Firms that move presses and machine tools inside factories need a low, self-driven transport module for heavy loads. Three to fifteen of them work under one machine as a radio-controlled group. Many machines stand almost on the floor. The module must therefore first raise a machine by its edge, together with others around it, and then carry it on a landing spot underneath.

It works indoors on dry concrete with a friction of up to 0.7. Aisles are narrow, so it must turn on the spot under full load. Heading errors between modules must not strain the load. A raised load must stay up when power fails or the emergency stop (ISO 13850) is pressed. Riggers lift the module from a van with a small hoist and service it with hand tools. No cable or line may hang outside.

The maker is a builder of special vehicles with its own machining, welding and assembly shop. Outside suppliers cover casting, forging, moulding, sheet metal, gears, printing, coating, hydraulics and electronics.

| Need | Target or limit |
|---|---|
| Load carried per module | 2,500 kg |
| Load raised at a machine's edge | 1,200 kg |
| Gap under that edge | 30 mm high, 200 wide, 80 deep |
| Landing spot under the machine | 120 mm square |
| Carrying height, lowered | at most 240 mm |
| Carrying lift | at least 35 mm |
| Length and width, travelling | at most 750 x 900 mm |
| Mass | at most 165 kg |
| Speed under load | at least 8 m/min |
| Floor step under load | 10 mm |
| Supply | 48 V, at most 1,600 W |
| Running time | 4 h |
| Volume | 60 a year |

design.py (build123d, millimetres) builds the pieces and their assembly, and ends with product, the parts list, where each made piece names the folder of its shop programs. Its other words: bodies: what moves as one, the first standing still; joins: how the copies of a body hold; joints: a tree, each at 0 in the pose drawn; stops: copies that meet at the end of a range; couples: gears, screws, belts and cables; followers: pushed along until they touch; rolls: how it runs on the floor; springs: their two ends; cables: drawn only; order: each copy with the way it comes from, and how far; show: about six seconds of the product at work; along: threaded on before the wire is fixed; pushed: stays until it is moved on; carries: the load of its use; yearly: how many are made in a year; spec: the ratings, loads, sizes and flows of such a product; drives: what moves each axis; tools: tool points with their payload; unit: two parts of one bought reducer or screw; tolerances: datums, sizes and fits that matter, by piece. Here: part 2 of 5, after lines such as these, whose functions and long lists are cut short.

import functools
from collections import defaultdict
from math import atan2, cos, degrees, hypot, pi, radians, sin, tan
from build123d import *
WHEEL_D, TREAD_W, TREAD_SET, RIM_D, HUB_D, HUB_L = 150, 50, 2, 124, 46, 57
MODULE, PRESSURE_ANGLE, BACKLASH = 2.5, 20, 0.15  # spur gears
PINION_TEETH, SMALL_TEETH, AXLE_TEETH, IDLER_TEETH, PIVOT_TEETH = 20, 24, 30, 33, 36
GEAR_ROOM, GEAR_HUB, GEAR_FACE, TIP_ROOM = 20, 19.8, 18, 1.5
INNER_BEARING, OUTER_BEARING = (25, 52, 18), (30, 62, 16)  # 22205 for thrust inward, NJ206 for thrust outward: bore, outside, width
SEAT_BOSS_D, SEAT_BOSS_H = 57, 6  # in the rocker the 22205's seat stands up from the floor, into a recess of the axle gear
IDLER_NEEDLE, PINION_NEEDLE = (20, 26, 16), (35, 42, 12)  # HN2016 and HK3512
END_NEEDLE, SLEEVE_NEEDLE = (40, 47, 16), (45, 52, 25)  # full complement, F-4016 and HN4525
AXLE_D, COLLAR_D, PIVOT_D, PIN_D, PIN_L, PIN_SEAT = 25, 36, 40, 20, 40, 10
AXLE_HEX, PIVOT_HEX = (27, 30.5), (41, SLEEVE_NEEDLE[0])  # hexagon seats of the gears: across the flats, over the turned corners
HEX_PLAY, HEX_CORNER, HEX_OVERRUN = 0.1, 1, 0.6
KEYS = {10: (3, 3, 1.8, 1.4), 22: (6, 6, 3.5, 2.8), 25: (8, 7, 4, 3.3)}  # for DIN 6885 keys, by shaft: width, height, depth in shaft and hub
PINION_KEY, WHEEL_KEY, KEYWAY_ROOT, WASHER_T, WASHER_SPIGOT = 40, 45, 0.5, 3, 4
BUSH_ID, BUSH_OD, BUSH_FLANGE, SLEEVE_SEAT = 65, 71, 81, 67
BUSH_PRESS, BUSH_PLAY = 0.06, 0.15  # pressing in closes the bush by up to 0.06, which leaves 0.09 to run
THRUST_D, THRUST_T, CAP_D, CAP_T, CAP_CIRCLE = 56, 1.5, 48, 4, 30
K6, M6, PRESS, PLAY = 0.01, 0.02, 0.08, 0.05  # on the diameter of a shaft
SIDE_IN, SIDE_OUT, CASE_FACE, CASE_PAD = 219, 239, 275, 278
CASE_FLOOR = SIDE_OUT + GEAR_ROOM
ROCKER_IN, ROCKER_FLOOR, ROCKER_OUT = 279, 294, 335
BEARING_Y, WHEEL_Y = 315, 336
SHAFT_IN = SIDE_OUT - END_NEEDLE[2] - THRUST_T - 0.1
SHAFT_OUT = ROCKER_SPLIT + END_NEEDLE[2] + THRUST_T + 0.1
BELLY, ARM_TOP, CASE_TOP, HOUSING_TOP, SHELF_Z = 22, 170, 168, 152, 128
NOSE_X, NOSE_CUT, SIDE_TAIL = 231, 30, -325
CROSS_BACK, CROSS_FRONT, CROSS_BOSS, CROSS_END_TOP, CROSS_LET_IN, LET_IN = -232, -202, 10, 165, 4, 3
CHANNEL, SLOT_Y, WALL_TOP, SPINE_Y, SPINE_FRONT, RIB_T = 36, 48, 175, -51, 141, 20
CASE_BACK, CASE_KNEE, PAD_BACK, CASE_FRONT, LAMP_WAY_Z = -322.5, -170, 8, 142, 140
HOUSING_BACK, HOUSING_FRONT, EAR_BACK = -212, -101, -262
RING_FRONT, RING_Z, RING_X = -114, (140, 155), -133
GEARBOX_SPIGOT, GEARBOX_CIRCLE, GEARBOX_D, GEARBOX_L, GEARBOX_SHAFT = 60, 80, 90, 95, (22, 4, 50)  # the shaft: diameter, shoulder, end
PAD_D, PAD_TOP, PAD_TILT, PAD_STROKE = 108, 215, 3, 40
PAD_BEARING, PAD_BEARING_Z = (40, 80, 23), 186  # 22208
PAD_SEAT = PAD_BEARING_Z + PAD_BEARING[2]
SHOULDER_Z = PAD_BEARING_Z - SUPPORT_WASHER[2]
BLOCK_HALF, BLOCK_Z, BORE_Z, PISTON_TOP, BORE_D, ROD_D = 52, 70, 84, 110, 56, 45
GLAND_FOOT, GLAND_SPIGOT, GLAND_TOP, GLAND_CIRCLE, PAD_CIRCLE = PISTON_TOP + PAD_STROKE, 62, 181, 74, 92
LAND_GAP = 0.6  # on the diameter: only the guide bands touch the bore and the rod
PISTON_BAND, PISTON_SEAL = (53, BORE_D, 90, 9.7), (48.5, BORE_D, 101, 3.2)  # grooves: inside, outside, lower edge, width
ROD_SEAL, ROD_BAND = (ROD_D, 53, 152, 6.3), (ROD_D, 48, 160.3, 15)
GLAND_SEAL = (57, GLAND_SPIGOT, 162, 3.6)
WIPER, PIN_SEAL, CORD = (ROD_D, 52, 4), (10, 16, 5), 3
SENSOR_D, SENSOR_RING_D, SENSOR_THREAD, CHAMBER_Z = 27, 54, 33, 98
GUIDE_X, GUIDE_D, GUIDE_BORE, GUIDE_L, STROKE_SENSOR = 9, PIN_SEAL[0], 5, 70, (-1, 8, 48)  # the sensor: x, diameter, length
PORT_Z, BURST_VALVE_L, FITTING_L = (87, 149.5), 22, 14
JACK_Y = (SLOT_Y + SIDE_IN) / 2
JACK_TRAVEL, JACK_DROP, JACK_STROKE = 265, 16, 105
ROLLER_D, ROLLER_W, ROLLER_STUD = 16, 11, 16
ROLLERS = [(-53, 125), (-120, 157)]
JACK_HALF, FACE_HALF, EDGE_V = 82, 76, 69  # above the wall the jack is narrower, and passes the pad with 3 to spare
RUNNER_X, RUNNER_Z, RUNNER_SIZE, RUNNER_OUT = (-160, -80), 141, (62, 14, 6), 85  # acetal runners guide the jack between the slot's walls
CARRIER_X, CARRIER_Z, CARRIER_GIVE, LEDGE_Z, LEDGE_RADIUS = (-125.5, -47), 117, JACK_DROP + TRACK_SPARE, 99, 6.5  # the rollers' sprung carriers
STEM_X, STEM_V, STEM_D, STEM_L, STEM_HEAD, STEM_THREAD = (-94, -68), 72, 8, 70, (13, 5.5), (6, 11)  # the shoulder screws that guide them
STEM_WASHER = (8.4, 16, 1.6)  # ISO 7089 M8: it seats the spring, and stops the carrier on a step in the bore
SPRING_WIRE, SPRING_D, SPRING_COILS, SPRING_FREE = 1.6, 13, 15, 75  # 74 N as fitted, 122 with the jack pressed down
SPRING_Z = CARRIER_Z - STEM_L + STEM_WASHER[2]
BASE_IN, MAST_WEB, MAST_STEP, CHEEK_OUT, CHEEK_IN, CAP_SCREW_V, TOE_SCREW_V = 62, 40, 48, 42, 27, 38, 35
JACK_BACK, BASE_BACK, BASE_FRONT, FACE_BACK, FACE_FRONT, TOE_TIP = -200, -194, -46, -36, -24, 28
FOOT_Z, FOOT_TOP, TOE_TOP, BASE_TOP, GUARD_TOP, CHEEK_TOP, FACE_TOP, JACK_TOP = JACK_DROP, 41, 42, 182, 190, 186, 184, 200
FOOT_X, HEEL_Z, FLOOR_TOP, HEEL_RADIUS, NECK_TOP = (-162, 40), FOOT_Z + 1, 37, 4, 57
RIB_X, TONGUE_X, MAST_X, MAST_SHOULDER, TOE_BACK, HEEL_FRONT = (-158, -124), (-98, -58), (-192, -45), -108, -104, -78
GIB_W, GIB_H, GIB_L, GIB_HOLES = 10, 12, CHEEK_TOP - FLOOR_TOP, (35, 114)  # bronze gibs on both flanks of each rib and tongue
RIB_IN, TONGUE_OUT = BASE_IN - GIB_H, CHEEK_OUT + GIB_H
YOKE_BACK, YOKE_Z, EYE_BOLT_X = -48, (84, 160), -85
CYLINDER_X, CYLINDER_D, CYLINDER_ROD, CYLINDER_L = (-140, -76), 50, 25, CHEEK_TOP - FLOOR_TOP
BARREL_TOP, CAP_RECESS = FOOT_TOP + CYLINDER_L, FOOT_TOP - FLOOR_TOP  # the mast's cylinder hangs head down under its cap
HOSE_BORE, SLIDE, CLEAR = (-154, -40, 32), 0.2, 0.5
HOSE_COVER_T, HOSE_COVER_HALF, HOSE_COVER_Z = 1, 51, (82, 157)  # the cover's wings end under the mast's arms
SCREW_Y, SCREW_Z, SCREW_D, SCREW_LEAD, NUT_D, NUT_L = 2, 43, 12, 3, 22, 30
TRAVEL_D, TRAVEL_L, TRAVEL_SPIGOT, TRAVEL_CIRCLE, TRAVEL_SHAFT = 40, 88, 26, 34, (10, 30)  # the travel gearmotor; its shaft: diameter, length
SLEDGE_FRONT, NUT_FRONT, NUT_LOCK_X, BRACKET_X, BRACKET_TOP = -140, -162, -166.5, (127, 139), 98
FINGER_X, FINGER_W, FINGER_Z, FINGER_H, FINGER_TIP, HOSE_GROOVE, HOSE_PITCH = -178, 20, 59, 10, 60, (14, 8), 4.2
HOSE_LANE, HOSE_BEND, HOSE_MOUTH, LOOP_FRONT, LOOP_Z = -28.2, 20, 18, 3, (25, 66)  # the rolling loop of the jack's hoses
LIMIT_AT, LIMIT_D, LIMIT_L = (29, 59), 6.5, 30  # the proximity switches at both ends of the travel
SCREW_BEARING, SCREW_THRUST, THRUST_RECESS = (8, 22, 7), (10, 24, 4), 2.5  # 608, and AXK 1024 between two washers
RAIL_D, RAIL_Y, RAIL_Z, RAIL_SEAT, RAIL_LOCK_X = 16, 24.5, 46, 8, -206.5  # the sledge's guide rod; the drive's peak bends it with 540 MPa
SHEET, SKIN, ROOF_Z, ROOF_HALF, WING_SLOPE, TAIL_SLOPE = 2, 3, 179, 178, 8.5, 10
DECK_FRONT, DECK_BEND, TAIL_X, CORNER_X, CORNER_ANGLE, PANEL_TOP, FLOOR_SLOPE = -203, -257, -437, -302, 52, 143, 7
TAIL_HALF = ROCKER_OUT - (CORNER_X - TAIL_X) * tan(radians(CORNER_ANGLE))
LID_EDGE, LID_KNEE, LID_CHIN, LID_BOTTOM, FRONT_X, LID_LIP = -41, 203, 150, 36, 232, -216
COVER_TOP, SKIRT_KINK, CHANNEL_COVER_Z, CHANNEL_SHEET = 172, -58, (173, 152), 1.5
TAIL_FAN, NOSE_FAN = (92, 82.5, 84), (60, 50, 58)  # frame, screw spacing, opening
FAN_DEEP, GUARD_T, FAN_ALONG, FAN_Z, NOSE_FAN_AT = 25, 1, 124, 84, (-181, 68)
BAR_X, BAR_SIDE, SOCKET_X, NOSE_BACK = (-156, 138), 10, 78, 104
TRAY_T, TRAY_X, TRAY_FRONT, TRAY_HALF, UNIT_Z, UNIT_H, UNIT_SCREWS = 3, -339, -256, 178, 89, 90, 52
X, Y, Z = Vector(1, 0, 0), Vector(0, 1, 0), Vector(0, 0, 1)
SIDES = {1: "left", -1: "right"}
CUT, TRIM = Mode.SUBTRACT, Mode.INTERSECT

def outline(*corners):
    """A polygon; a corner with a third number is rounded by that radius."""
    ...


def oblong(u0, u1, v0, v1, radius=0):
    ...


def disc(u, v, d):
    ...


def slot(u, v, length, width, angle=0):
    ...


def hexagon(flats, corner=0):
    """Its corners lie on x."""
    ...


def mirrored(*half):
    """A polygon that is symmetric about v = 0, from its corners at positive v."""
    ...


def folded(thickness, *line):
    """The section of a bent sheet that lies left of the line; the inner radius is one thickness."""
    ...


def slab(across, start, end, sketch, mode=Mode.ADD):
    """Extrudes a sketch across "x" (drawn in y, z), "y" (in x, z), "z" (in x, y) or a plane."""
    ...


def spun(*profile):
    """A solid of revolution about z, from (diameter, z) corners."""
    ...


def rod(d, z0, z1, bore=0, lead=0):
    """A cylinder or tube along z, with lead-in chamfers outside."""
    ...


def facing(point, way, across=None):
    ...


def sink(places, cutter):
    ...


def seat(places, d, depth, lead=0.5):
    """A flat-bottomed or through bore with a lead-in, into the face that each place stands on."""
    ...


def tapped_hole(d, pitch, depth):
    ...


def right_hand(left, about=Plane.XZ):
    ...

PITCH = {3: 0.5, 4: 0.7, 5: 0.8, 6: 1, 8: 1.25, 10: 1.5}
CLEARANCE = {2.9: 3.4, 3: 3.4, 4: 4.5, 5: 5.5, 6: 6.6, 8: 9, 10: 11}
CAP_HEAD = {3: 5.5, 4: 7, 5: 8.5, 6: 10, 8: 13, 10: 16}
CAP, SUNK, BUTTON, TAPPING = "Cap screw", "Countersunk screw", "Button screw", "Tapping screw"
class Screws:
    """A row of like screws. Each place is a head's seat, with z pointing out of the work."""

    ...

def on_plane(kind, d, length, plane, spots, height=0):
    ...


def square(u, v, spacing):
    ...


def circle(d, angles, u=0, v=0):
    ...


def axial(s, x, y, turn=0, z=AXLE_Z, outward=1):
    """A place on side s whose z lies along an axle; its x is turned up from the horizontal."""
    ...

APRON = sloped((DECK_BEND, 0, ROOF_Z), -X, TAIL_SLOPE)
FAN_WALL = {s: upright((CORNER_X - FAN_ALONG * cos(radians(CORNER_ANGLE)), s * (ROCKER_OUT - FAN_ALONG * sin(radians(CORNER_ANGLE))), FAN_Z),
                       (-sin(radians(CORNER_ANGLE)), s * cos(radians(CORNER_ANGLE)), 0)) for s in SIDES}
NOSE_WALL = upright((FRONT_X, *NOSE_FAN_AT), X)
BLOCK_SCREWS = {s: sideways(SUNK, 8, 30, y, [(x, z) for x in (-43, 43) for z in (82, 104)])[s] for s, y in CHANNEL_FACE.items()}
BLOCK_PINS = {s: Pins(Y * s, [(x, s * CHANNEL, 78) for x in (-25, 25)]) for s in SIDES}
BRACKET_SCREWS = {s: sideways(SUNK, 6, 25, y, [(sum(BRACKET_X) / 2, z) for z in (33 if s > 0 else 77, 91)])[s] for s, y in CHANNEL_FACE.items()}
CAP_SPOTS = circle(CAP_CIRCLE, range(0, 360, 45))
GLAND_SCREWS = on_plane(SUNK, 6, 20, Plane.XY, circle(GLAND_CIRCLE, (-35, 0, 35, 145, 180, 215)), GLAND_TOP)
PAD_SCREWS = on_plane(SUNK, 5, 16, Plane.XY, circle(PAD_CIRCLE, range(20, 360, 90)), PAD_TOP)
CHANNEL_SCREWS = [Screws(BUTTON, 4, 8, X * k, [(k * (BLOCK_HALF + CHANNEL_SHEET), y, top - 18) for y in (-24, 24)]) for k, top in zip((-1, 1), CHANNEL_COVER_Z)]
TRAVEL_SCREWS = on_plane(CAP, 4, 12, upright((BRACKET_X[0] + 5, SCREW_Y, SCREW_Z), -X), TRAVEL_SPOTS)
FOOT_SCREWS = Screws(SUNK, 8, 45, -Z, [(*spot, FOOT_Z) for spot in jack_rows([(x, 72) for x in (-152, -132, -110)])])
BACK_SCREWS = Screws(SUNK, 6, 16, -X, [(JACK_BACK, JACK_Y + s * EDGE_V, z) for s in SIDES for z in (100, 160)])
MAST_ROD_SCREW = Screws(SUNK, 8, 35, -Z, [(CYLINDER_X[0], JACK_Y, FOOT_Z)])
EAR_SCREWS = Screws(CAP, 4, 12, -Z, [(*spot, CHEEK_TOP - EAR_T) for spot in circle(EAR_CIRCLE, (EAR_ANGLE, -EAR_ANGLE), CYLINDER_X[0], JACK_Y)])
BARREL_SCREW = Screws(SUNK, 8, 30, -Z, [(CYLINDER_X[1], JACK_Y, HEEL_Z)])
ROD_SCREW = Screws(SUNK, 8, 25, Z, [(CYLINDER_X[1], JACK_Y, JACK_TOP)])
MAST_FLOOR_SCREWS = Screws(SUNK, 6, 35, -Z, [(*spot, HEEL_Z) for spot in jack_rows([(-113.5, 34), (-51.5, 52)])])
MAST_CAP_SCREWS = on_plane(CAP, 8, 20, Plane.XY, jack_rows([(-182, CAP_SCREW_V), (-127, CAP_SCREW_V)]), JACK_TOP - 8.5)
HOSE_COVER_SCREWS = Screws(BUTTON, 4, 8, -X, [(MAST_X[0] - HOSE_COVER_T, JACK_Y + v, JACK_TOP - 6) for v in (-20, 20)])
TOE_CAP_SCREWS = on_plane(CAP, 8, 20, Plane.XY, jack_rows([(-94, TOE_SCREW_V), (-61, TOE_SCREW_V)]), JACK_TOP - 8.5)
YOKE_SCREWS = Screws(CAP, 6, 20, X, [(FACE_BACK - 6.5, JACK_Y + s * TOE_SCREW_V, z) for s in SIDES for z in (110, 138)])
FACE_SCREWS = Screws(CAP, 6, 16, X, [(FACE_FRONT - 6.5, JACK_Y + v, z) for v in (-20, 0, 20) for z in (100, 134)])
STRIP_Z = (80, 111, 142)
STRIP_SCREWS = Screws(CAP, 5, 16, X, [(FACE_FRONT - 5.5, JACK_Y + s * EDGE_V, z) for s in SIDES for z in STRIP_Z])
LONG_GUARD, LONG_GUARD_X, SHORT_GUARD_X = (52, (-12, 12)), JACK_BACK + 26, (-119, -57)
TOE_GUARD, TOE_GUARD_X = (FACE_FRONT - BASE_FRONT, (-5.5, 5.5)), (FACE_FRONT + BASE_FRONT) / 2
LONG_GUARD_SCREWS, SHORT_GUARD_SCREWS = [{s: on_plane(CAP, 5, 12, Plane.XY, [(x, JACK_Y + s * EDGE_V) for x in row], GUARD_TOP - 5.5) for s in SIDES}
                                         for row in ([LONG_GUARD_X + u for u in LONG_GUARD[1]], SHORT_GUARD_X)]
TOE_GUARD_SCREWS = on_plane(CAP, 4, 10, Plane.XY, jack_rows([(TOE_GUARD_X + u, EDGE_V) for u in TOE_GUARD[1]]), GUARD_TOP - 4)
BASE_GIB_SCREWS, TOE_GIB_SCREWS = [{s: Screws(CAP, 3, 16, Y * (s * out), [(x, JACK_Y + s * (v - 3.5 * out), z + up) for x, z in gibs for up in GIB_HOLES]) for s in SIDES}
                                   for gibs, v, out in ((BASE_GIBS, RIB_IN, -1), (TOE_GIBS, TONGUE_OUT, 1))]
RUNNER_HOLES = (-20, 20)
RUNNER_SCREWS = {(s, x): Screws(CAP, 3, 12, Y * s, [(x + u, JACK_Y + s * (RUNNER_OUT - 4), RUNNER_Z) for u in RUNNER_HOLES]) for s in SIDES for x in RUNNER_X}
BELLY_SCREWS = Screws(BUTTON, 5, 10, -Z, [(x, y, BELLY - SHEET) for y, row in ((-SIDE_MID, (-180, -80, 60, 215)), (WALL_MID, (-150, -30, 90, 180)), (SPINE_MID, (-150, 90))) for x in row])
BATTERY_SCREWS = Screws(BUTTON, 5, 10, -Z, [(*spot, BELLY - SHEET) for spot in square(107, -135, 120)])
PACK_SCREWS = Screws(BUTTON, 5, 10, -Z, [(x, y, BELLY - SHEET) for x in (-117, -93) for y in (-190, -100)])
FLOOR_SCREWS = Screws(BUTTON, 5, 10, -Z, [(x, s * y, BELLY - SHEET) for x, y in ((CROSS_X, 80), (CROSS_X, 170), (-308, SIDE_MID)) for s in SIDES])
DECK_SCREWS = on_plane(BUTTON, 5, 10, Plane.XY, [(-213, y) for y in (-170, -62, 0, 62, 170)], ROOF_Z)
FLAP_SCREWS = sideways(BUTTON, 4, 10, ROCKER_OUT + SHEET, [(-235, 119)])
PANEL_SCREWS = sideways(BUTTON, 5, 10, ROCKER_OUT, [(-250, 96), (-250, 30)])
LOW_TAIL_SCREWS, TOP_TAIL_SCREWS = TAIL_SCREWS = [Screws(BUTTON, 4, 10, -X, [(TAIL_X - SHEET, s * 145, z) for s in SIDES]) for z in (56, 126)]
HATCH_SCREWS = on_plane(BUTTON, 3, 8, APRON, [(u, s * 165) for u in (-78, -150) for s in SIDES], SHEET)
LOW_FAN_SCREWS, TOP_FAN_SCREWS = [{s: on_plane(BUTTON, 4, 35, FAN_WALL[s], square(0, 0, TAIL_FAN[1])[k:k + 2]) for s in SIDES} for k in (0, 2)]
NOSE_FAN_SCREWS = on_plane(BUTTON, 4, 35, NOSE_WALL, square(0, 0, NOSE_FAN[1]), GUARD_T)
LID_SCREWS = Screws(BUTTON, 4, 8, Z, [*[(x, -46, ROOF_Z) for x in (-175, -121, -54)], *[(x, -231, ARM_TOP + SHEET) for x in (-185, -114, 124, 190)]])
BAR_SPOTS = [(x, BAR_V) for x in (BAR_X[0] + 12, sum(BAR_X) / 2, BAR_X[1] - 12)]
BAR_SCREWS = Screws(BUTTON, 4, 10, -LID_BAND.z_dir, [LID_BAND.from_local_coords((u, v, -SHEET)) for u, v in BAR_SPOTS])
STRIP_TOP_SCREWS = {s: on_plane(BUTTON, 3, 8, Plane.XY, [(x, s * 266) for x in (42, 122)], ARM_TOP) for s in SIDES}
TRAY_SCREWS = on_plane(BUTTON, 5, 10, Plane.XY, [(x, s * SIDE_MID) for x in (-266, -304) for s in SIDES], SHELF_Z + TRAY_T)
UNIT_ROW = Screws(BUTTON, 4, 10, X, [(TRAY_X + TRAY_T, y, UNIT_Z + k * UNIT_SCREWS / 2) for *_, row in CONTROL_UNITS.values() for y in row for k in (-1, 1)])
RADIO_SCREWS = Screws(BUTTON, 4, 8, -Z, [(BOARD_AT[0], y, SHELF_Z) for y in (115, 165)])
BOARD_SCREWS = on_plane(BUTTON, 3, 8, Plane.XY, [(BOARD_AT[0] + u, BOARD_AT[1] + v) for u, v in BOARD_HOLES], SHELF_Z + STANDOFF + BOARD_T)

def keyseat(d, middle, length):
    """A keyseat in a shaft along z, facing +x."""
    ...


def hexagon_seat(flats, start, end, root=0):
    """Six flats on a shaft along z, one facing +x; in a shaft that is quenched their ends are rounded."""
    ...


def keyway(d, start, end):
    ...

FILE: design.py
def axle_steps(start):
    """Where an axle that starts at that y has its collar, outer seat, wheel seat and end."""
    return [y - start for y in (start + INNER_BEARING[2] + GEAR_ROOM - SEAT_BOSS_H, BEARING_Y, WHEEL_Y, WHEEL_Y + HUB_L - WASHER_SPIGOT - 0.5)]


def wheel_key(start):
    """The middle of the wheel's key."""
    return sum(axle_steps(start)[2:]) / 2


REAR_AXLE_Y, FRONT_AXLE_Y = SIDE_OUT - INNER_BEARING[2], ROCKER_FLOOR + SEAT_BOSS_H - INNER_BEARING[2]
PIVOT_L, PIVOT_END = SHAFT_OUT - SHAFT_IN, SIDE_OUT + CLEAR - SHAFT_IN
PIVOT_FLATS = SIDE_OUT + GEAR_ROOM + HEX_OVERRUN - SHAFT_IN  # from each end


def axle(start):
    (collar, outer, wheel, end), inner, (flats, corners) = axle_steps(start), INNER_BEARING[2], AXLE_HEX
    inner_d, outer_d, wheel_d = AXLE_D + M6, OUTER_BEARING[0] + M6, AXLE_D - 0.02
    with BuildPart() as shaft:
        add(spun((0, 0), (inner_d - 2, 0), (inner_d, 1), (inner_d, inner), (corners - 1, inner), (corners, inner + 0.5), (corners, collar), (COLLAR_D, collar),
                 (COLLAR_D, outer), (outer_d, outer), (outer_d, wheel - 0.5), (outer_d - 1, wheel), (wheel_d, wheel), (wheel_d, end - 1), (wheel_d - 2, end), (0, end)))
        hexagon_seat(flats, 0, collar)
        keyseat(AXLE_D, wheel_key(start), WHEEL_KEY)
        sink([Pos(0, 0, end)], tapped_hole(10, PITCH[10], 20))
    return shaft.part


def make_rear_axle():
    return axle(REAR_AXLE_Y)


def make_front_axle():
    return axle(FRONT_AXLE_Y)


def make_pivot_shaft():
    """The middle journal is the thickest, so that each gear slides onto its hexagon from its own end."""
    race, middle = PIVOT_D - 0.01, PIVOT_HEX[1] - 0.01
    half = [(0, 0), (race - 1, 0), (race, 0.5), (race, PIVOT_END, KEYWAY_ROOT), (middle - 1, PIVOT_END), (middle, PIVOT_END + 0.5)]
    with BuildPart() as shaft:
        add(spun(*half, *[(d, PIVOT_L - z, *radius) for d, z, *radius in reversed(half)]))
        for start in (0, PIVOT_L - PIVOT_FLATS):
            hexagon_seat(PIVOT_HEX[0], start, start + PIVOT_FLATS, KEYWAY_ROOT)
        sink([facing((u, v, z), way) for u, v in CAP_SPOTS for z, way in ((0, -Z), (PIVOT_L, Z))], tapped_hole(4, PITCH[4], 8))
    return shaft.part


def make_pivot_sleeve():
    step, length = ROCKER_IN - CASE_FLOOR, ROCKER_FLOOR - CASE_FLOOR
    journal, fit, bore = BUSH_ID - BUSH_PLAY, SLEEVE_SEAT + PRESS, SLEEVE_NEEDLE[1]
    with BuildPart() as sleeve:
        add(spun((bore + 1, 0), (journal - 2, 0), (journal, 1), (journal, step), (fit - 1, step), (fit, step + 0.5), (fit, length),
                 (bore - 4, length), (bore - 4, SLEEVE_NEEDLE[2] + 1), (bore, SLEEVE_NEEDLE[2] + 1), (bore, 0.5)))
    return sleeve.part


def make_pivot_bush():
    neck, length = CASE_PAD - 2 - CASE_FLOOR, ROCKER_IN - 0.1 - CASE_FLOOR
    with BuildPart() as bush:
        add(spun((BUSH_ID, 0), (BUSH_OD - 1, 0), (BUSH_OD + BUSH_PRESS, 1), (BUSH_OD + BUSH_PRESS, neck), (BUSH_FLANGE, neck), (BUSH_FLANGE, length),
                 (BUSH_ID + 1, length), (BUSH_ID, length - 0.5)))
    return bush.part


def make_thrust_washer():
    """Ground to suit at assembly, for 0.1 of end play."""
    with BuildPart() as washer:
        add(rod(THRUST_D, 0, THRUST_T, PIVOT_D + 0.2))
    return washer.part


def make_pivot_cap():
    with BuildPart() as cap:
        add(rod(CAP_D, 0, CAP_T, lead=0.5))
        on_plane(SUNK, 4, 10, Plane.XY, CAP_SPOTS, CAP_T).clear()
    return cap.part


def make_wheel_washer():
    with BuildPart() as washer:
        spigot = AXLE_D - 0.2
        add(spun((10.5, -WASHER_SPIGOT), (spigot - 1, -WASHER_SPIGOT), (spigot, 0.5 - WASHER_SPIGOT), (spigot, 0), (32, 0), (32, WASHER_T - 1), (30, WASHER_T), (10.5, WASHER_T)))
    return washer.part


def toothed(teeth):
    """The outline that a hob leaves: involute flanks, and roots rolled by its rounded tips. A tooth lies on +x."""
    pitch_r, alpha, tip_round = MODULE * teeth / 2, radians(PRESSURE_ANGLE), 0.25 * MODULE
    depth = 1.25 * MODULE - tip_round
    edge = pi * MODULE / 4 - BACKLASH / 2  # half a tooth on the pitch line
    centre = edge + depth * tan(alpha) + tip_round / cos(alpha)

    def rolled(along, out, shift):
        """A point of the hob, given from the pitch point, on the wheel after rolling by the shift."""
        return Vector(pitch_r + out, along).rotate(Axis.Z, degrees(shift / pitch_r))

    root = []
    for k in range(5):
        along = -k / 4 * depth / tan(alpha)
        grow = 1 + tip_round / hypot(along, depth)
        root.append(rolled(along * grow, -depth * grow, centre - along))
    first = -(depth / sin(alpha) + tip_round)
    last = ((pitch_r + MODULE) ** 2 - (pitch_r * cos(alpha)) ** 2) ** 0.5 - pitch_r * sin(alpha)
    actions = [first + (last - first) * k / 6 for k in range(1, 7)]
    flank = root + [rolled(t * cos(alpha), t * sin(alpha), edge - t / cos(alpha)) for t in actions]
    other = [Vector(p.X, -p.Y) for p in flank]
    step = 360 / teeth
    tooth = [Edge.make_spline(other), Edge.make_three_point_arc(other[-1], (pitch_r + MODULE, 0), flank[-1]), Edge.make_spline(flank[::-1]),
             Edge.make_three_point_arc(flank[0], Vector(flank[0].length, 0).rotate(Axis.Z, step / 2), other[0].rotate(Axis.Z, step))]
    return Face(Wire([edge.rotate(Axis.Z, k * step) for k in range(teeth) for edge in tooth]))


GEAR_BOSS, GEAR_RECESS = (GEAR_HUB - GEAR_FACE) / 2, SEAT_BOSS_D + 2 * CLEAR
PINION_HUB = (40, SIDE_IN + GEARBOX_SHAFT[1] - SIDE_OUT, GEAR_BOSS)
PINION_JOURNAL = (PINION_NEEDLE[0] - 0.01, GEAR_BOSS + GEAR_FACE, GEAR_ROOM + PINION_NEEDLE[2])
GEARS = {"Pinion": (PINION_TEETH, GEARBOX_SHAFT[0], PINION_HUB, PINION_JOURNAL), "Small idler": (SMALL_TEETH, IDLER_NEEDLE[1], (34, 0, GEAR_HUB)),
         "Axle gear": (AXLE_TEETH, AXLE_HEX[0], (COLLAR_D, SEAT_BOSS_H, GEAR_HUB)), "Idler": (IDLER_TEETH, IDLER_NEEDLE[1], (34, 0, GEAR_HUB)),
         "Pivot gear": (PIVOT_TEETH, PIVOT_HEX[0], (58, 0, GEAR_HUB))}  # teeth, bore, and each hub's diameter, start and end
HEX_BORES = (AXLE_HEX[0], PIVOT_HEX[0])


def gear(name, recess=0):
    teeth, bore, *hubs = GEARS[name]
    start, end = hubs[0][1], hubs[-1][2]
    with BuildPart() as wheel:
        slab("z", GEAR_BOSS, GEAR_BOSS + GEAR_FACE, toothed(teeth))
        if recess:
            add(spun((0, 0), (recess, 0), (recess, start + GEAR_BOSS, KEYWAY_ROOT), (0, start + GEAR_BOSS)), mode=CUT)
        for hub in hubs:
            add(rod(*hub))
        if PINION_JOURNAL in hubs:
            chamfer(wheel.faces().sort_by(Axis.Z)[-1].edges(), 0.5)
            chamfer([edge for edge in wheel.edges().filter_by_position(Axis.Z, 0, GEAR_HUB) if edge.is_closed], 0.8)  # no sharp corner for the quench
        add(spun((0, start), (bore + 1, start), (bore, start + 0.5), (bore, end - 0.5), (bore + 1, end), (0, end)), mode=CUT)
        if bore in KEYS:
            keyway(bore, start, end)
        if bore in HEX_BORES:
            slab("z", start, end, Rot(0, 0, 30) * hexagon(bore, HEX_CORNER), CUT)
    return wheel.part


def make_pinion():
    """The long hub takes the gearbox's key; the journal runs in the gear case and spares the gearbox's bearings the tooth load."""
    return gear("Pinion")


def make_small_idler():
    return gear("Small idler")


def make_axle_gear():
    """Its recess lies over the bearing's seat in the rocker, and faces outward on the rear axle."""
    return gear("Axle gear", GEAR_RECESS)


def make_idler():
    return gear("Idler")


def make_pivot_gear():
    return gear("Pivot gear")


# ================================================================ pad
def make_pad_cylinder():
    """Double-acting, 24.5 kN at 103 bar; the bore is hard anodised."""
    step = GLAND_FOOT - 3
    with BuildPart() as block:
        slab("z", BLOCK_Z, WALL_TOP, oblong(-BLOCK_HALF, BLOCK_HALF, -CHANNEL, CHANNEL))
        seat([Pos(0, 0, WALL_TOP)], GLAND_SPIGOT, WALL_TOP - step, 1)
        seat([Pos(0, 0, step)], BORE_D, step - BORE_Z, 1.5)
        seat([Pos(GUIDE_X, 0, BORE_Z)], GUIDE_D, BORE_Z - BLOCK_Z, 0)
        ports = [facing((-BLOCK_HALF, 0, z), -X) for z in PORT_Z]  # M10 x 1 hydraulic ports
        sink(ports, tapped_hole(10, 1, 10))
        sink(ports, rod(4, BORE_D / 2 - BLOCK_HALF - 2, 0))
        for row in BLOCK_PINS.values():
            row.blind()
        for row in (GLAND_SCREWS, *BLOCK_SCREWS.values(), *CHANNEL_SCREWS):
            row.tap()
    return block.part


def ring_grooves(*grooves):
    add([rod(outside, z, z + width, inside) for inside, outside, z, width in grooves], mode=CUT)


def make_ram():
    """Hard-chromed. The step under the piston keeps the port open; the dry chamber holds the sensors and their coiled lead."""
    piston, stem, spigot, top = BORE_D - LAND_GAP, ROD_D - PLAY, PAD_BEARING[0] + K6, PAD_SEAT - 0.5
    with BuildPart() as ram:
        add(spun((0, BORE_Z), (40, BORE_Z), (40, BORE_Z + 4), (piston - 1, BORE_Z + 4), (piston, BORE_Z + 4.5), (piston, PISTON_TOP - 1),
                 (piston - 2, PISTON_TOP), (stem, PISTON_TOP), (stem, SHOULDER_Z - 1.5), (stem - 1, SHOULDER_Z), (spigot, SHOULDER_Z),
                 (spigot, top - 0.5), (spigot - 1, top), (0, top)))
        ring_grooves(PISTON_BAND, PISTON_SEAL)
        add([rod(SENSOR_THREAD - 1.5, CHAMBER_Z, top), rod(SENSOR_THREAD, top - 14, top)], mode=CUT)
        guide = [facing((GUIDE_X, 0, BORE_Z), -Z)]
        seat(guide, GUIDE_D + 0.1, CHAMBER_Z - BORE_Z, 0)
        seat(guide, *PIN_SEAL[1:], 0)
    return ram.part


def make_gland():
    land, fit = ROD_D + LAND_GAP, GLAND_SPIGOT - PLAY
    with BuildPart() as gland:
        add(spun((land, GLAND_FOOT), (fit - 3, GLAND_FOOT), (fit, GLAND_FOOT + 1.5), (fit, WALL_TOP), (PAD_D, WALL_TOP), (PAD_D, GLAND_TOP - 1),
                 (PAD_D - 2, GLAND_TOP), (land, GLAND_TOP)))
        ring_grooves(ROD_SEAL, ROD_BAND, GLAND_SEAL)
        seat([Pos(0, 0, GLAND_TOP)], *WIPER[1:])
        GLAND_SCREWS.clear()
    return gland.part


PAD_RIM_D = 88
PAD_RIM_Z = GLAND_TOP + PAD_RIM_D / 2 * sin(radians(PAD_TILT))


def make_pad_ring():
    outside = PAD_BEARING[1]
    with BuildPart() as ring:
        add(spun((outside - 6, PAD_RIM_Z), (PAD_RIM_D, PAD_RIM_Z), (PAD_D, 190), (PAD_D, PAD_SEAT), (outside + 1, PAD_SEAT), (outside, PAD_SEAT - 0.5),
                 (outside, PAD_BEARING_Z), (outside - 6, PAD_BEARING_Z)))
        PAD_SCREWS.tap()
    return ring.part


def make_pad_plate():
    """Clamps the bearing's outer ring; its bore meets the sensor ring at full tilt."""
    bore = SENSOR_RING_D + 1.5
    with BuildPart() as plate:
        add(spun((bore, PAD_SEAT), (PAD_D, PAD_SEAT), (PAD_D, PAD_TOP - 0.5), (PAD_D - 1, PAD_TOP), (bore + 2, PAD_TOP), (bore, PAD_TOP - 1)))
        PAD_SCREWS.clear()
    return plate.part


SENSOR_RING_Z = (PAD_SEAT - 12, PAD_SEAT - 3, PAD_SEAT + 3.5)  # thread's start and end, top
SLIP_SENSOR_Z = SENSOR_RING_Z[2] - 26


def make_sensor_ring():
    """Screws into the ram, clamps the pad bearing and holds the slip sensor."""
    start, end, top = SENSOR_RING_Z
    root = SENSOR_THREAD - 2.2
    with BuildPart() as ring:
        add(spun((SENSOR_D, start), (root, start), (SENSOR_THREAD, start + 1.1), (SENSOR_THREAD, end), (root, end), (root, PAD_SEAT),
                 (SENSOR_RING_D, PAD_SEAT), (SENSOR_RING_D, top - 0.5), (SENSOR_RING_D - 1, top), (SENSOR_D + 1, top), (SENSOR_D, top - 0.5)))
        sink([Pos(u, v) for u, v in circle(45, (0, 180))], rod(3.5, PAD_SEAT, top))  # for a pin spanner
    return ring.part


# ================================================================ toe jack
JACK_MIDDLE = Plane.XZ.offset(-JACK_Y)


def jack_plan(x0, x1, v0, v1, radius=0):
    return oblong(x0, x1, JACK_Y + v0, JACK_Y + v1, radius)


def jack_section(v0, v1, *corners):
    """A cheek's outline in x and z, between two distances from the jack's middle."""
    slab("y", JACK_Y + v0, JACK_Y + v1, outline(*corners))


SLEDGE_TOP, SLEDGE_Y = FINGER_Z + FINGER_H / 2, (SCREW_Y - 14, CHANNEL - 0.5)


def sledge_body():
    with BuildPart() as body:
        slab("y", *SLEDGE_Y, oblong(CROSS_FRONT, SLEDGE_FRONT, SCREW_Z - 15, SLEDGE_TOP))
        slab("y", SLEDGE_Y[1], FINGER_TIP, oblong(FINGER_X - FINGER_W / 2, FINGER_X + FINGER_W / 2, SLEDGE_TOP - FINGER_H, SLEDGE_TOP))
        seat([facing((SLEDGE_FRONT, SCREW_Y, SCREW_Z), X)], NUT_D, SLEDGE_FRONT - NUT_FRONT + NUT_L)
        seat([facing((SLEDGE_FRONT, SCREW_Y, SCREW_Z), X)], SCREW_D + 6, SLEDGE_FRONT - CROSS_FRONT, 0)
        seat([facing((SLEDGE_FRONT, RAIL_Y, RAIL_Z), X)], RAIL_D, SLEDGE_FRONT - CROSS_FRONT, 0)
        sink([Pos(NUT_LOCK_X, SCREW_Y)], rod(4, SCREW_Z, SLEDGE_TOP))
    return body.part


def make_sledge():
    """Rides on the lead screw and a guide rod; its finger reaches through the track wall and pushes the jack.

    The jack's hoses lie in an open groove, through which their slim ends pass.
    """
    width, depth = HOSE_GROOVE
    with BuildPart() as sledge:
        add(sledge_body())
        slab("y", SLEDGE_Y[0], FINGER_TIP, oblong(FINGER_X - width / 2, FINGER_X + width / 2, SLEDGE_TOP - depth, SLEDGE_TOP), CUT)
        seat([Pos(FINGER_X, SLEDGE_Y[0], SLEDGE_TOP)], HOSE_MOUTH, depth, 0)  # wider where the hoses bend in
    return sledge.part


def make_motor_bracket():
    """The hoses' loop rolls into its notch at the end of the travel."""
    edge, lintel, thick = HOSE_LANE + 8, LOOP_Z[1] + 4, BRACKET_X[1] - BRACKET_X[0]
    with BuildPart() as bracket:
        slab("x", *BRACKET_X, outline((edge, BELLY + 0.5), (CHANNEL, BELLY + 0.5), (CHANNEL, BRACKET_TOP), (-CHANNEL, BRACKET_TOP), (-CHANNEL, lintel), (edge, lintel, 6.5)))
        back, front = [[facing((x, SCREW_Y, SCREW_Z), way)] for x, way in zip(BRACKET_X, (-X, X))]
        seat(back, SCREW_THRUST[1] + 1, THRUST_RECESS, 0)  # clears the thrust bearing, which the motor's shaft centres
        seat(front, TRAVEL_SPIGOT, THRUST_RECESS)
        seat(front, 13, thick, 0)
        seat([facing((BRACKET_X[1], *LIMIT_AT), X)], LIMIT_D + 0.1, thick, 0)
        seat([facing((BRACKET_X[0], RAIL_Y, RAIL_Z), -X)], RAIL_D, thick)
        TRAVEL_SCREWS.clear()
        sink(TRAVEL_SCREWS.places, rod(CAP_HEAD[4] + 0.4, 0, 6))  # close counterbores leave a wall to that recess
        for row in BRACKET_SCREWS.values():
            row.tap()
    return bracket.part


def make_jack_foot():
    """A fork round mast and toe. Its prongs reach past the toe and bear the relief valve's 25 kN at the toe's tip with 470 MPa."""
    (back, tip), inner, prong = FOOT_X, BASE_IN + CLEAR, MAST_STEP + 1
    with BuildPart() as foot:
        slab("z", FOOT_Z, FOOT_TOP, Pos(0, JACK_Y) * mirrored((back, JACK_HALF, 2), (tip, JACK_HALF, 4), (tip, prong, 4), (FACE_FRONT + 8, prong, 12),
                                                              (FACE_BACK - 2, inner, 12), (RIB_X[1] - 1, inner, 1.5)))
        FOOT_SCREWS.clear()
        MAST_ROD_SCREW.clear()
    return foot.part


def jack_flank():
    """Cuts the step that passes the pad, and the runners' groove."""
    _, high, thick = RUNNER_SIZE
    slab("z", WALL_TOP - 3, BASE_TOP, jack_plan(JACK_BACK, 0, FACE_HALF, JACK_HALF), CUT)
    slab("z", RUNNER_Z - high / 2 - 0.1, RUNNER_Z + high / 2 + 0.1, jack_plan(JACK_BACK, 0, RUNNER_OUT - thick, JACK_HALF), CUT)


def stems(s, z, way):
    return [facing((x, JACK_Y + s * STEM_V, z), way) for x in STEM_X]


@functools.cache
def make_base_cheek_left():
    """The roller carrier sits on its ledge; under that, two bores hold the springs."""
    front, column = BASE_FRONT - SLIDE, CARRIER_X[0] - CLEAR
    with BuildPart() as cheek:
        jack_section(BASE_IN, JACK_HALF, (BASE_BACK, FOOT_TOP), (front, FOOT_TOP), (front, CARRIER_Z), (column, CARRIER_Z, LEDGE_RADIUS), (column, BASE_TOP), (BASE_BACK, BASE_TOP))
        slab("z", FOOT_TOP, GUARD_TOP, jack_plan(RIB_X[0] + GIB_W, RIB_X[1] - GIB_W, RIB_IN + CLEAR, BASE_IN))
        jack_flank()
        seat(stems(1, FOOT_TOP, -Z), STEM_WASHER[1] + 1, SPRING_Z + CARRIER_GIVE - FOOT_TOP, 0)
        seat(stems(1, FOOT_TOP, -Z), SPRING_D + 1, LEDGE_Z - FOOT_TOP, 0)
        seat(stems(1, FOOT_TOP, -Z), STEM_D + 0.1, CARRIER_Z - FOOT_TOP, 0)
        for row in (FOOT_SCREWS, BACK_SCREWS, LONG_GUARD_SCREWS[1], BASE_GIB_SCREWS[1], RUNNER_SCREWS[1, RUNNER_X[0]]):
            row.tap()
    return cheek.part


def make_base_cheek_right():
    """The sledge's finger slides in its groove as the jack settles or is set in; the hoses pass through its window."""
    half, low, lead = FINGER_W / 2 + SLIDE, FINGER_Z - FINGER_H / 2 - 5.5, 2
    mouth = [(half, FINGER_Z), (half, FOOT_TOP + lead), (half + lead + 1, FOOT_TOP - 1)]
    with BuildPart() as cheek:
        mirror(make_base_cheek_left(), JACK_MIDDLE)
        slab("y", SLOT_Y, JACK_Y, oblong(FINGER_X - half, FINGER_X + half, low, low + FINGER_H + JACK_DROP + 11, 5.3), CUT)
        slab("y", SLOT_Y, FINGER_TIP + lead, outline(*[(FINGER_X + u, z) for u, z in mouth], *[(FINGER_X - u, z) for u, z in reversed(mouth)]), CUT)
    return cheek.part


@functools.cache
def make_roller_carrier_left():
    """Its springs carry the empty jack up the tracks. A loaded jack stays on the floor and the carriers rise instead, so the module can drive in under the load."""
    (back, front), (thread_d, thread_l) = CARRIER_X, STEM_THREAD
    with BuildPart() as carrier:
        jack_section(BASE_IN + CLEAR, JACK_HALF, (back, CARRIER_Z, LEDGE_RADIUS + CLEAR), (front, CARRIER_Z), (front, BASE_TOP), (back, BASE_TOP))
        jack_flank()
        studs = [axial(1, x, JACK_Y + JACK_HALF, z=z) for x, z in ROLLERS]
        seat(studs, 6, JACK_HALF - BASE_IN, 0)
        seat(studs, 6.1, ROLLER_STUD / 2 + 0.5, 0)  # for the plain half of a cam follower's stud
        sink(stems(1, CARRIER_Z, -Z), tapped_hole(thread_d, PITCH[thread_d], thread_l + 2))
        sink([Pos(EYE_BOLT_X, JACK_Y + EDGE_V, BASE_TOP)], tapped_hole(6, PITCH[6], 15))  # above the jack's centre of gravity, for a long-shank eye bolt
        SHORT_GUARD_SCREWS[1].tap()
        RUNNER_SCREWS[1, RUNNER_X[1]].tap()
    return carrier.part


def make_roller_carrier_right():
    return right_hand(make_roller_carrier_left(), JACK_MIDDLE)


def make_carrier_spring():
    with BuildPart() as spring:
        add(rod(SPRING_D, 0, LEDGE_Z - SPRING_Z, SPRING_D - 2 * SPRING_WIRE))
    return spring.part


def make_jack_back():
    """With it and the hose cover off, the two hose fittings can be unscrewed."""
    with BuildPart() as back:
        slab("x", JACK_BACK, BASE_BACK, oblong(JACK_Y - FACE_HALF, JACK_Y + FACE_HALF, FOOT_TOP + 0.5, BASE_TOP - 0.5, 1))
        slab("x", JACK_BACK, BASE_BACK, oblong(JACK_Y - 60, JACK_Y + 60, BASE_TOP - 10, GUARD_TOP - 2, 1))  # overlaps the raised hose cover
        BACK_SCREWS.clear()
    return back.part


def make_gib():
    """Lies along x. Greased; with 1,200 kg on the raised toe its end bears 90 MPa."""
    with BuildPart() as gib:
        slab("z", -GIB_H, 0, oblong(0, GIB_L, -GIB_W / 2, GIB_W / 2))
        on_plane(CAP, 3, 16, Plane.XY, [(u, 0) for u in GIB_HOLES], -3.5).clear(head=4)
    return gib.part


RUNNER_BEVEL = 1.5


def make_runner():
    length, high, thick = RUNNER_SIZE
    with BuildPart() as runner:
        slab("z", -thick, 0, oblong(-length / 2, length / 2, -high / 2, high / 2))
        chamfer(runner.faces().sort_by(Axis.Z)[-1].edges(), RUNNER_BEVEL)
        on_plane(CAP, 3, 12, Plane.XY, [(u, 0) for u in RUNNER_HOLES], -4).clear(head=5)
    return runner.part


def guard_block(length, holes, d=5, height=GUARD_TOP - BASE_TOP, sunk=5.5):
    with BuildPart() as block:
        slab("z", 0, height, oblong(-length / 2, length / 2, EDGE_V - FACE_HALF, FACE_HALF - EDGE_V, 3))
        on_plane(CAP, d, 12, Plane.XY, [(u, 0) for u in holes], height - sunk).clear(head=6)
    return block.part


def make_long_guard():
    return guard_block(*LONG_GUARD)


def make_short_guard():
    return guard_block(20, [0])


def make_toe_guard():
    return guard_block(*TOE_GUARD, 4, GUARD_TOP - FACE_TOP, 4)

@functools.cache
def make_mast_cheek_left():
    """Its middle column reaches down into the foot, so that 68 of it still hold the base's rib at full stroke."""
    (rear, column), (column_front, front) = [(a - SLIDE / 2, b + SLIDE / 2) for a, b in (RIB_X, TONGUE_X)]
    (back, nose), lip, arm, web = MAST_X, RIB_X[0] - 13, CHEEK_TOP - 22, FOOT_TOP + 7
    notch = (HOSE_BORE[0] - 15, HOSE_BORE[0] + 15)
    with BuildPart() as cheek:
        jack_section(CHEEK_IN, BASE_IN - CLEAR, (back, CHEEK_TOP), (back, arm), (lip, arm, 6.5), (lip, web), (column, web, 6.5), (column, HEEL_Z), (column_front, HEEL_Z),
                     (column_front, FLOOR_TOP, 6.5), (nose, FLOOR_TOP), (nose, CHEEK_TOP))
        slab("z", 0, JACK_TOP, jack_plan(TOE_BACK - 1, 0, 0, CHEEK_OUT + CLEAR), CUT)
        slab("z", 0, FLOOR_TOP, jack_plan(back, 0, 0, CHEEK_OUT + CLEAR), CUT)
        slab("z", 0, JACK_TOP, jack_plan(column_front, front, 0, TONGUE_OUT + SLIDE), CUT)
        slab("z", 0, JACK_TOP, jack_plan(rear, column, RIB_IN - SLIDE, JACK_HALF), CUT)
        slab("y", JACK_Y, JACK_Y + MAST_WEB, oblong(back, 0, 66, 150), CUT)  # lightening
        slab("y", JACK_Y, JACK_Y + MAST_WEB, oblong(*notch, 130, JACK_TOP), CUT)
        slab("y", JACK_Y, JACK_Y + JACK_HALF, oblong(rear, notch[1], arm, JACK_TOP, 6.5), CUT)
        MAST_CAP_SCREWS.tap()
        MAST_FLOOR_SCREWS.tap()
    return cheek.part


def make_mast_cheek_right():
    return right_hand(make_mast_cheek_left(), JACK_MIDDLE)


def make_mast_floor():
    """Carries the toe's cylinder; the heels of the toe's cheeks reach down through its notches."""
    back, notch, inner, outer = RIB_X[1] + 2, (TOE_BACK - 1, HEEL_FRONT + 7.5), CHEEK_IN - 1, BASE_IN - 1
    with BuildPart() as floor:
        slab("z", HEEL_Z, FLOOR_TOP, Pos(0, JACK_Y) * mirrored(
            (back, CHEEK_OUT - 0.5, 1.5), (notch[0], CHEEK_OUT - 0.5, 1.5), (notch[0], inner, 1.5), (notch[1], inner, 1.5), (notch[1], outer, 1.5),
            (MAST_X[1] + 3, outer, 1.5), (MAST_X[1] + 3, CHEEK_OUT, 1.5), (MAST_X[1] - 0.5, CHEEK_IN + 3, 1.5)))
        MAST_FLOOR_SCREWS.clear()
        BARREL_SCREW.clear()
    return floor.part


def make_mast_cap():
    x, v, d = HOSE_BORE
    with BuildPart() as cap:
        slab("z", CHEEK_TOP, JACK_TOP, jack_plan(MAST_X[0], MAST_SHOULDER, -MAST_STEP, MAST_STEP, 2))
        slab("z", CHEEK_TOP, JACK_TOP, disc(x, JACK_Y + v, d), CUT)
        seat([facing((CYLINDER_X[0], JACK_Y, CHEEK_TOP), -Z)], CYLINDER_D + 0.2, CAP_RECESS)  # pilots the barrel
        EAR_SCREWS.tap()
        HOSE_COVER_SCREWS.tap()
        MAST_CAP_SCREWS.clear(head=9)
    return cap.part


def make_hose_cover():
    """Rises with the mast, round the arch of the jack's hoses."""
    back, front, half = MAST_X[0] - HOSE_COVER_T, RIB_X[0] - 13 - CLEAR, HOSE_COVER_HALF
    with BuildPart() as cover:
        slab("z", *HOSE_COVER_Z, Pos(0, JACK_Y) * folded(HOSE_COVER_T, (front, half), (back, half), (back, -half), (front, -half)))
        slab("x", back, MAST_X[0], oblong(JACK_Y - MAST_STEP, JACK_Y + MAST_STEP, HOSE_COVER_Z[1] - 10, JACK_TOP - 1))
        HOSE_COVER_SCREWS.clear()
    return cover.part


@functools.cache
def make_toe_cheek_left():
    """Its heel reaches down through the mast's floor, so that 64 of the tongue stay in the mast at full stroke."""
    heel, relief = [(TOE_BACK, HEEL_Z), (HEEL_FRONT, HEEL_Z), (HEEL_FRONT, FLOOR_TOP, 6.5)], YOKE_BACK - 7
    with BuildPart() as cheek:
        jack_section(CHEEK_IN, TONGUE_OUT - CLEAR, *heel, (FACE_BACK, FLOOR_TOP), (FACE_BACK, YOKE_Z[0]), (relief, YOKE_Z[0], 6.5), (relief, YOKE_Z[0] + 14, 6.5),
                     (YOKE_BACK, YOKE_Z[0] + 14), (YOKE_BACK, CHEEK_TOP), (TOE_BACK, CHEEK_TOP))
        for x0, x1 in ((TOE_BACK, TONGUE_X[0] + GIB_W), (TONGUE_X[1] - GIB_W, FACE_BACK)):
            slab("z", 0, JACK_TOP, jack_plan(x0, x1, CHEEK_OUT, JACK_HALF), CUT)
        slab("y", JACK_Y, JACK_Y + CHEEK_OUT, oblong(TONGUE_X[0] + GIB_W + 1, TONGUE_X[1] - GIB_W - 1, 66, 160, 8.5), CUT)  # lightening
        for row in (TOE_CAP_SCREWS, YOKE_SCREWS, TOE_GIB_SCREWS[1]):
            row.tap()
    return cheek.part


def make_toe_cheek_right():
    return right_hand(make_toe_cheek_left(), JACK_MIDDLE)


def make_toe_cap():
    with BuildPart() as cap:
        slab("z", CHEEK_TOP, JACK_TOP, jack_plan(TOE_BACK + 1, FACE_BACK + 1, -MAST_STEP, MAST_STEP, 2))
        TOE_CAP_SCREWS.clear(head=9)
        ROD_SCREW.clear()
    return cap.part


def make_toe_yoke():
    """Stands on the ledges of both toe cheeks; the toe plate hangs on its top edge."""
    with BuildPart() as yoke:
        slab("x", YOKE_BACK, FACE_BACK, oblong(JACK_Y - CHEEK_OUT, JACK_Y + CHEEK_OUT, *YOKE_Z))
        YOKE_SCREWS.clear(head=7)
        FACE_SCREWS.tap(through=FACE_FRONT - YOKE_BACK)
    return yoke.part


def claw():
    """The toe plate with its toe and the ribs on its back, before the heel is rounded."""
    half = [(MAST_STEP, FOOT_Z), (MAST_STEP, NECK_TOP, 10.5), (FACE_HALF, NECK_TOP), (FACE_HALF, FACE_TOP)]
    rib = (JACK_Y - CHEEK_IN + CLEAR, JACK_Y + CHEEK_IN - CLEAR)
    with BuildPart() as plate:
        slab("x", FACE_BACK, FACE_FRONT, outline(*[(JACK_Y + v, *rest) for v, *rest in half], *[(JACK_Y - v, *rest) for v, *rest in reversed(half)]))
        slab("x", FACE_FRONT, TOE_TIP, oblong(JACK_Y - MAST_STEP, JACK_Y + MAST_STEP, FOOT_Z, TOE_TOP))
        for span in ((FOOT_Z, YOKE_Z[0] - CLEAR), (YOKE_Z[1], FACE_TOP)):  # one stiffens the neck, the other hooks over the yoke
            slab("x", MAST_X[1] + CLEAR, FACE_BACK, oblong(*rib, *span))
        FACE_SCREWS.clear(head=7)
        STRIP_SCREWS.clear(head=6)
        TOE_GUARD_SCREWS.tap()
    return plate.part


def make_toe_plate():
    """One piece with its toe; the relief valve's 25 kN at the tip bend its neck with 340 MPa."""
    with BuildPart() as plate:
        add(claw())
        fillet(plate.edges().filter_by(Axis.Y).sort_by_distance((FACE_FRONT, JACK_Y, TOE_TOP))[0], HEEL_RADIUS)
    return plate.part


def make_wear_strip():
    """Drawn with the jack's height along x."""
    thick = FACE_BACK - BASE_FRONT
    with BuildPart() as strip:
        slab("z", 0, thick, oblong(NECK_TOP, FACE_TOP, EDGE_V - FACE_HALF, FACE_HALF - EDGE_V))
        sink([Pos(z, 0, 0) for z in STRIP_Z], rod(5, 0, thick))
        Screws(CAP, 4, 10, X, [(GUARD_TOP - 4, 0, TOE_GUARD_X + TOE_GUARD[1][0] - BASE_FRONT)]).tap()
    return strip.part


# ================================================================ sheet covers
def wing_z(y):
    return ROOF_Z - (y - ROOF_HALF) * tan(radians(WING_SLOPE))


def apron_z(x):
    return ROOF_Z + (x - DECK_BEND) * tan(radians(TAIL_SLOPE))


def corner_x(y, out=0):
    """Where the tail's slanted corner, moved outward by `out`, passes y."""
    return CORNER_X - (ROCKER_OUT - y) / tan(radians(CORNER_ANGLE)) - out / sin(radians(CORNER_ANGLE))


ANTENNA_FIELDS = [[(-61, 104), (-61, 165), (-10, 165), (-10, 150)], [(-61, 68), (-61, 90), (-10, 136), (-10, 22)],
                  [(-61, -60), (-61, 54), (-10, 8), (-10, -17)], [(-47, -112), (-47, -88), (-61, -84), (-61, -73), (-10, -30), (-10, -145)],
                  [(-45, -165), (-45, -124), (-10, -156), (-10, -165)]]


def antenna_field(corners):
    return outline(*[(*corner, 2) for corner in corners])


def make_deck():
    flap, lip, half = ROCKER_OUT + SHEET, TAIL_X + SHEET, ROOF_HALF - 4
    with BuildPart() as deck:
        slab("x", DECK_BEND + 1, DECK_FRONT, folded(SHEET, (flap, 105), (flap, wing_z(flap)), (ROOF_HALF, ROOF_Z), (-ROOF_HALF, ROOF_Z), (-flap, wing_z(flap)), (-flap, 105)))
        slab("y", -half, half, folded(SHEET, (DECK_FRONT, ROOF_Z), (DECK_BEND, ROOF_Z), (lip, apron_z(lip)), (lip, 116)))
        slab("z", 0, 200, mirrored((DECK_FRONT, SIDE_OUT), (HOUSING_BACK - 0.5, flap - 6), (HOUSING_BACK - 0.5, flap + 1), (DECK_BEND - 1, flap + 1),
                                   (DECK_BEND - 1, half + 1), (lip - 1, half + 1)), TRIM)
        for s in SIDES:
            slab(APRON, -60, 1, outline((-164, s * half), (-174, s * 156), (-200, s * 156), (-200, s * half)), CUT)
        for corners in ANTENNA_FIELDS:
            slab(APRON, -SHEET, 0, antenna_field(corners), CUT)
        slab(APRON, -SHEET, 0, oblong(-160, -82, -152, 152, 10), CUT)  # service opening
        for row in (DECK_SCREWS, *FLAP_SCREWS.values()):
            row.clear(wide=True)
        HATCH_SCREWS.clinch()
        TOP_TAIL_SCREWS.clinch()
    return deck.part


def make_hatch():
    half = ROOF_HALF - 5
    with BuildPart() as hatch:
        slab(APRON, 0, SHEET, outline((-69, half, 2), (-171, half, 2), (-184, TAIL_HALF, 2), (-184, -TAIL_HALF, 2), (-171, -half, 2), (-52, -half, 2), (-52, -93, 2), (-69, -89, 2)))
        HATCH_SCREWS.clear()
    return hatch.part


@functools.cache
def make_corner_panel_left():
    with BuildPart() as panel:
        slab("z", 16, PANEL_TOP, folded(SHEET, (HOUSING_BACK - 0.5, ROCKER_OUT), (CORNER_X, ROCKER_OUT), (TAIL_X, TAIL_HALF), (TAIL_X, 130)))
        slab("y", 0, 400, outline((CORNER_X - 3, 16), (TAIL_X + 5, 33), (TAIL_X - 1, 33), (TAIL_X - 1, 16)), CUT)
        slab(FAN_WALL[1], -SHEET, 0, disc(0, 0, TAIL_FAN[2]), CUT)
        for row in (LOW_FAN_SCREWS[1], TOP_FAN_SCREWS[1]):
            row.clear()
        for row in (PANEL_SCREWS[1], *TAIL_SCREWS, FLAP_SCREWS[1]):
            row.clear(wide=True)
    return panel.part


def make_corner_panel_right():
    return right_hand(make_corner_panel_left())


def make_tail_panel():
    with BuildPart() as panel:
        slab("x", TAIL_X - SHEET, TAIL_X, outline((-142, 36, 2), (142, 36, 2), (160, 54, 2), (160, 146, 2), (-160, 146, 2), (-160, 54, 2)))
        for row in TAIL_SCREWS:
            row.clear(wide=True)
    return panel.part


def make_tail_floor():
    lip, low, side = TAIL_X + SHEET, BELLY - SHEET, ROCKER_OUT - SHEET - 0.5
    rise = low + (SIDE_TAIL - 1 - lip) * tan(radians(FLOOR_SLOPE))
    with BuildPart() as floor:
        slab("y", -side, side, folded(SHEET, (lip, 66), (lip, rise), (SIDE_TAIL - 1, low), (CROSS_FRONT - 0.5, low)))
        slab("z", 0, 100, mirrored((CROSS_FRONT, side + 1), (corner_x(side + 1, -3), side + 1), (lip + 6, 166), (lip + 6, 156), (lip - 1, 156)), TRIM)
        FLOOR_SCREWS.clear(wide=True)
        LOW_TAIL_SCREWS.clinch()
    return floor.part


def make_belly_plate():
    low = BELLY - SHEET
    with BuildPart() as plate:
        slab("y", -SIDE_OUT, SLOT_Y, folded(SHEET, (CROSS_FRONT, low), (NOSE_X, low), (NOSE_X, LID_BOTTOM - 0.5)))
        slab("z", 0, 50, oblong(NOSE_X - 8, NOSE_X + 1, -SIDE_OUT - 1, 0.5 - SIDE_IN), CUT)
        slab("z", 0, 50, oblong(NOSE_X - 8, NOSE_X + 1, CHANNEL - 0.5, SLOT_Y + 1), CUT)
        BELLY_SCREWS.clear(wide=True)
        BATTERY_SCREWS.clear()
        PACK_SCREWS.clear()
    return plate.part


def make_lid():
    back, knee, lip = CROSS_FRONT + 0.5, 2 - ROOF_HALF, ARM_TOP + SHEET
    with BuildPart() as lid:
        slab("y", knee, LID_EDGE, folded(SHEET, (FRONT_X, LID_BOTTOM), (FRONT_X, LID_CHIN), (LID_KNEE, ROOF_Z), (back, ROOF_Z)))
        slab("x", back, LID_KNEE - 3, folded(SHEET, (LID_EDGE, ROOF_Z), (-ROOF_HALF, ROOF_Z), (LID_LIP, lip), (-SIDE_OUT, lip)))
        slab("x", FRONT_X - SHEET, FRONT_X, oblong(0.5 - SIDE_IN, knee, LID_BOTTOM, LID_CHIN - 5))
        slab("z", 160, 200, outline((-43, -30), (-39, -56, 2), (42, -56, 2), (54, -30)), CUT)
        slab("z", 160, 200, oblong(-99, 105, -250, -223, 2), CUT)
        slab(NOSE_WALL, -SHEET, 0, disc(0, 0, NOSE_FAN[2]), CUT)
        LID_SCREWS.clear(wide=True)
        BAR_SCREWS.clear()
        NOSE_FAN_SCREWS.clear()
    return lid.part


def make_lid_bar():
    with BuildPart() as bar:
        slab("x", *BAR_X, oblong(-BAR_SIDE / 2, BAR_SIDE / 2, 0, BAR_SIDE))
        sink([Pos(u, 0, 0) for u, _ in BAR_SPOTS], rod(4, 0, BAR_SIDE))
    return bar.part


ARM_STRIP = [(-21, SIDE_OUT + 0.3), (178, SIDE_OUT + 0.3), (178, 247), (152, 274), (CASE_FRONT, CASE_PAD), (PAD_BACK + 1, CASE_PAD), (-21, 251)]


def make_arm_strip():
    with BuildPart() as strip:
        slab("z", CASE_TOP, ARM_TOP, outline(*ARM_STRIP))
        STRIP_TOP_SCREWS[1].clear()
    return strip.part


def channel_cover(length, lip):
    """Its origin lies on top, at the leg that is screwed to the pad cylinder."""
    with BuildPart() as cover:
        slab("y", 0.5 - CHANNEL, CHANNEL - 0.5, folded(CHANNEL_SHEET, (length, lip), (length, 0), (0, 0), (0, -25)))
        Screws(BUTTON, 4, 8, X, [(CHANNEL_SHEET, y, -18) for y in (-24, 24)]).clear()
    return cover.part


def make_channel_cover():
    with BuildPart() as cover:
        add(channel_cover(-RING_FRONT - BLOCK_HALF, -12))
        slab("x", 0, CHANNEL_SHEET, slot(0, PORT_Z[1] - CHANNEL_COVER_Z[0] - 5, 27, 17, 90), CUT)  # for the upper hose fitting
    return cover.part


def make_socket_cover():
    """Its lip stands up and shuts the channel behind the camera nose."""
    with BuildPart() as cover:
        add(channel_cover(NOSE_BACK - BLOCK_HALF - CHANNEL_SHEET - 0.5, 20))
        slab("z", -CHANNEL_SHEET, 0, disc(SOCKET_X - BLOCK_HALF, 0, 22.3), CUT)  # charge socket
    return cover.part


def fan_slots(fan):
    """Rings of slots that a finger can't pass, and the fan's screw holes."""
    _, spacing, opening = fan
    with BuildSketch() as slots:
        for radius in range(10, int(opening / 2), 5):
            web = degrees(3 / radius)
            for quarter in range(0, 360, 90):
                SlotArc(Edge.make_circle(radius, start_angle=quarter + web, end_angle=quarter + 90 - web), 3)
        with Locations(*square(0, 0, spacing)):
            Circle(CLEARANCE[4] / 2)
    return slots.sketch


def make_fan_guard():
    half = TAIL_FAN[0] / 2
    with BuildPart() as guard:
        slab("z", 0, GUARD_T, oblong(-half, half, -half, half, 4))
        slab("z", 0, GUARD_T, fan_slots(TAIL_FAN), CUT)
    return guard.part


def make_nose_grille():
    with BuildPart() as grille:
        slab("z", 0, GUARD_T, oblong(0.5 - SIDE_IN - NOSE_FAN_AT[0], 30, LID_BOTTOM - 3 - NOSE_FAN_AT[1], LID_CHIN - 4 - NOSE_FAN_AT[1], 1))
        slab("z", 0, GUARD_T, fan_slots(NOSE_FAN), CUT)
    return grille.part


def make_tray():
    """Carries the controls behind the drive motors."""
    top = SHELF_Z + TRAY_T
    with BuildPart() as tray:
        slab("y", -TRAY_HALF, TRAY_HALF, folded(TRAY_T, (TRAY_FRONT, top), (TRAY_X, top), (TRAY_X, UNIT_Z - UNIT_H / 2)))
        slab("z", SHELF_Z, top, oblong(-311, TRAY_FRONT, -SIDE_OUT, SIDE_OUT, 3))
        for row in (TRAY_SCREWS, UNIT_ROW, RADIO_SCREWS):
            row.clear()
        sink(BOARD_SCREWS.places, rod(4.2, -12, 0))
    return tray.part
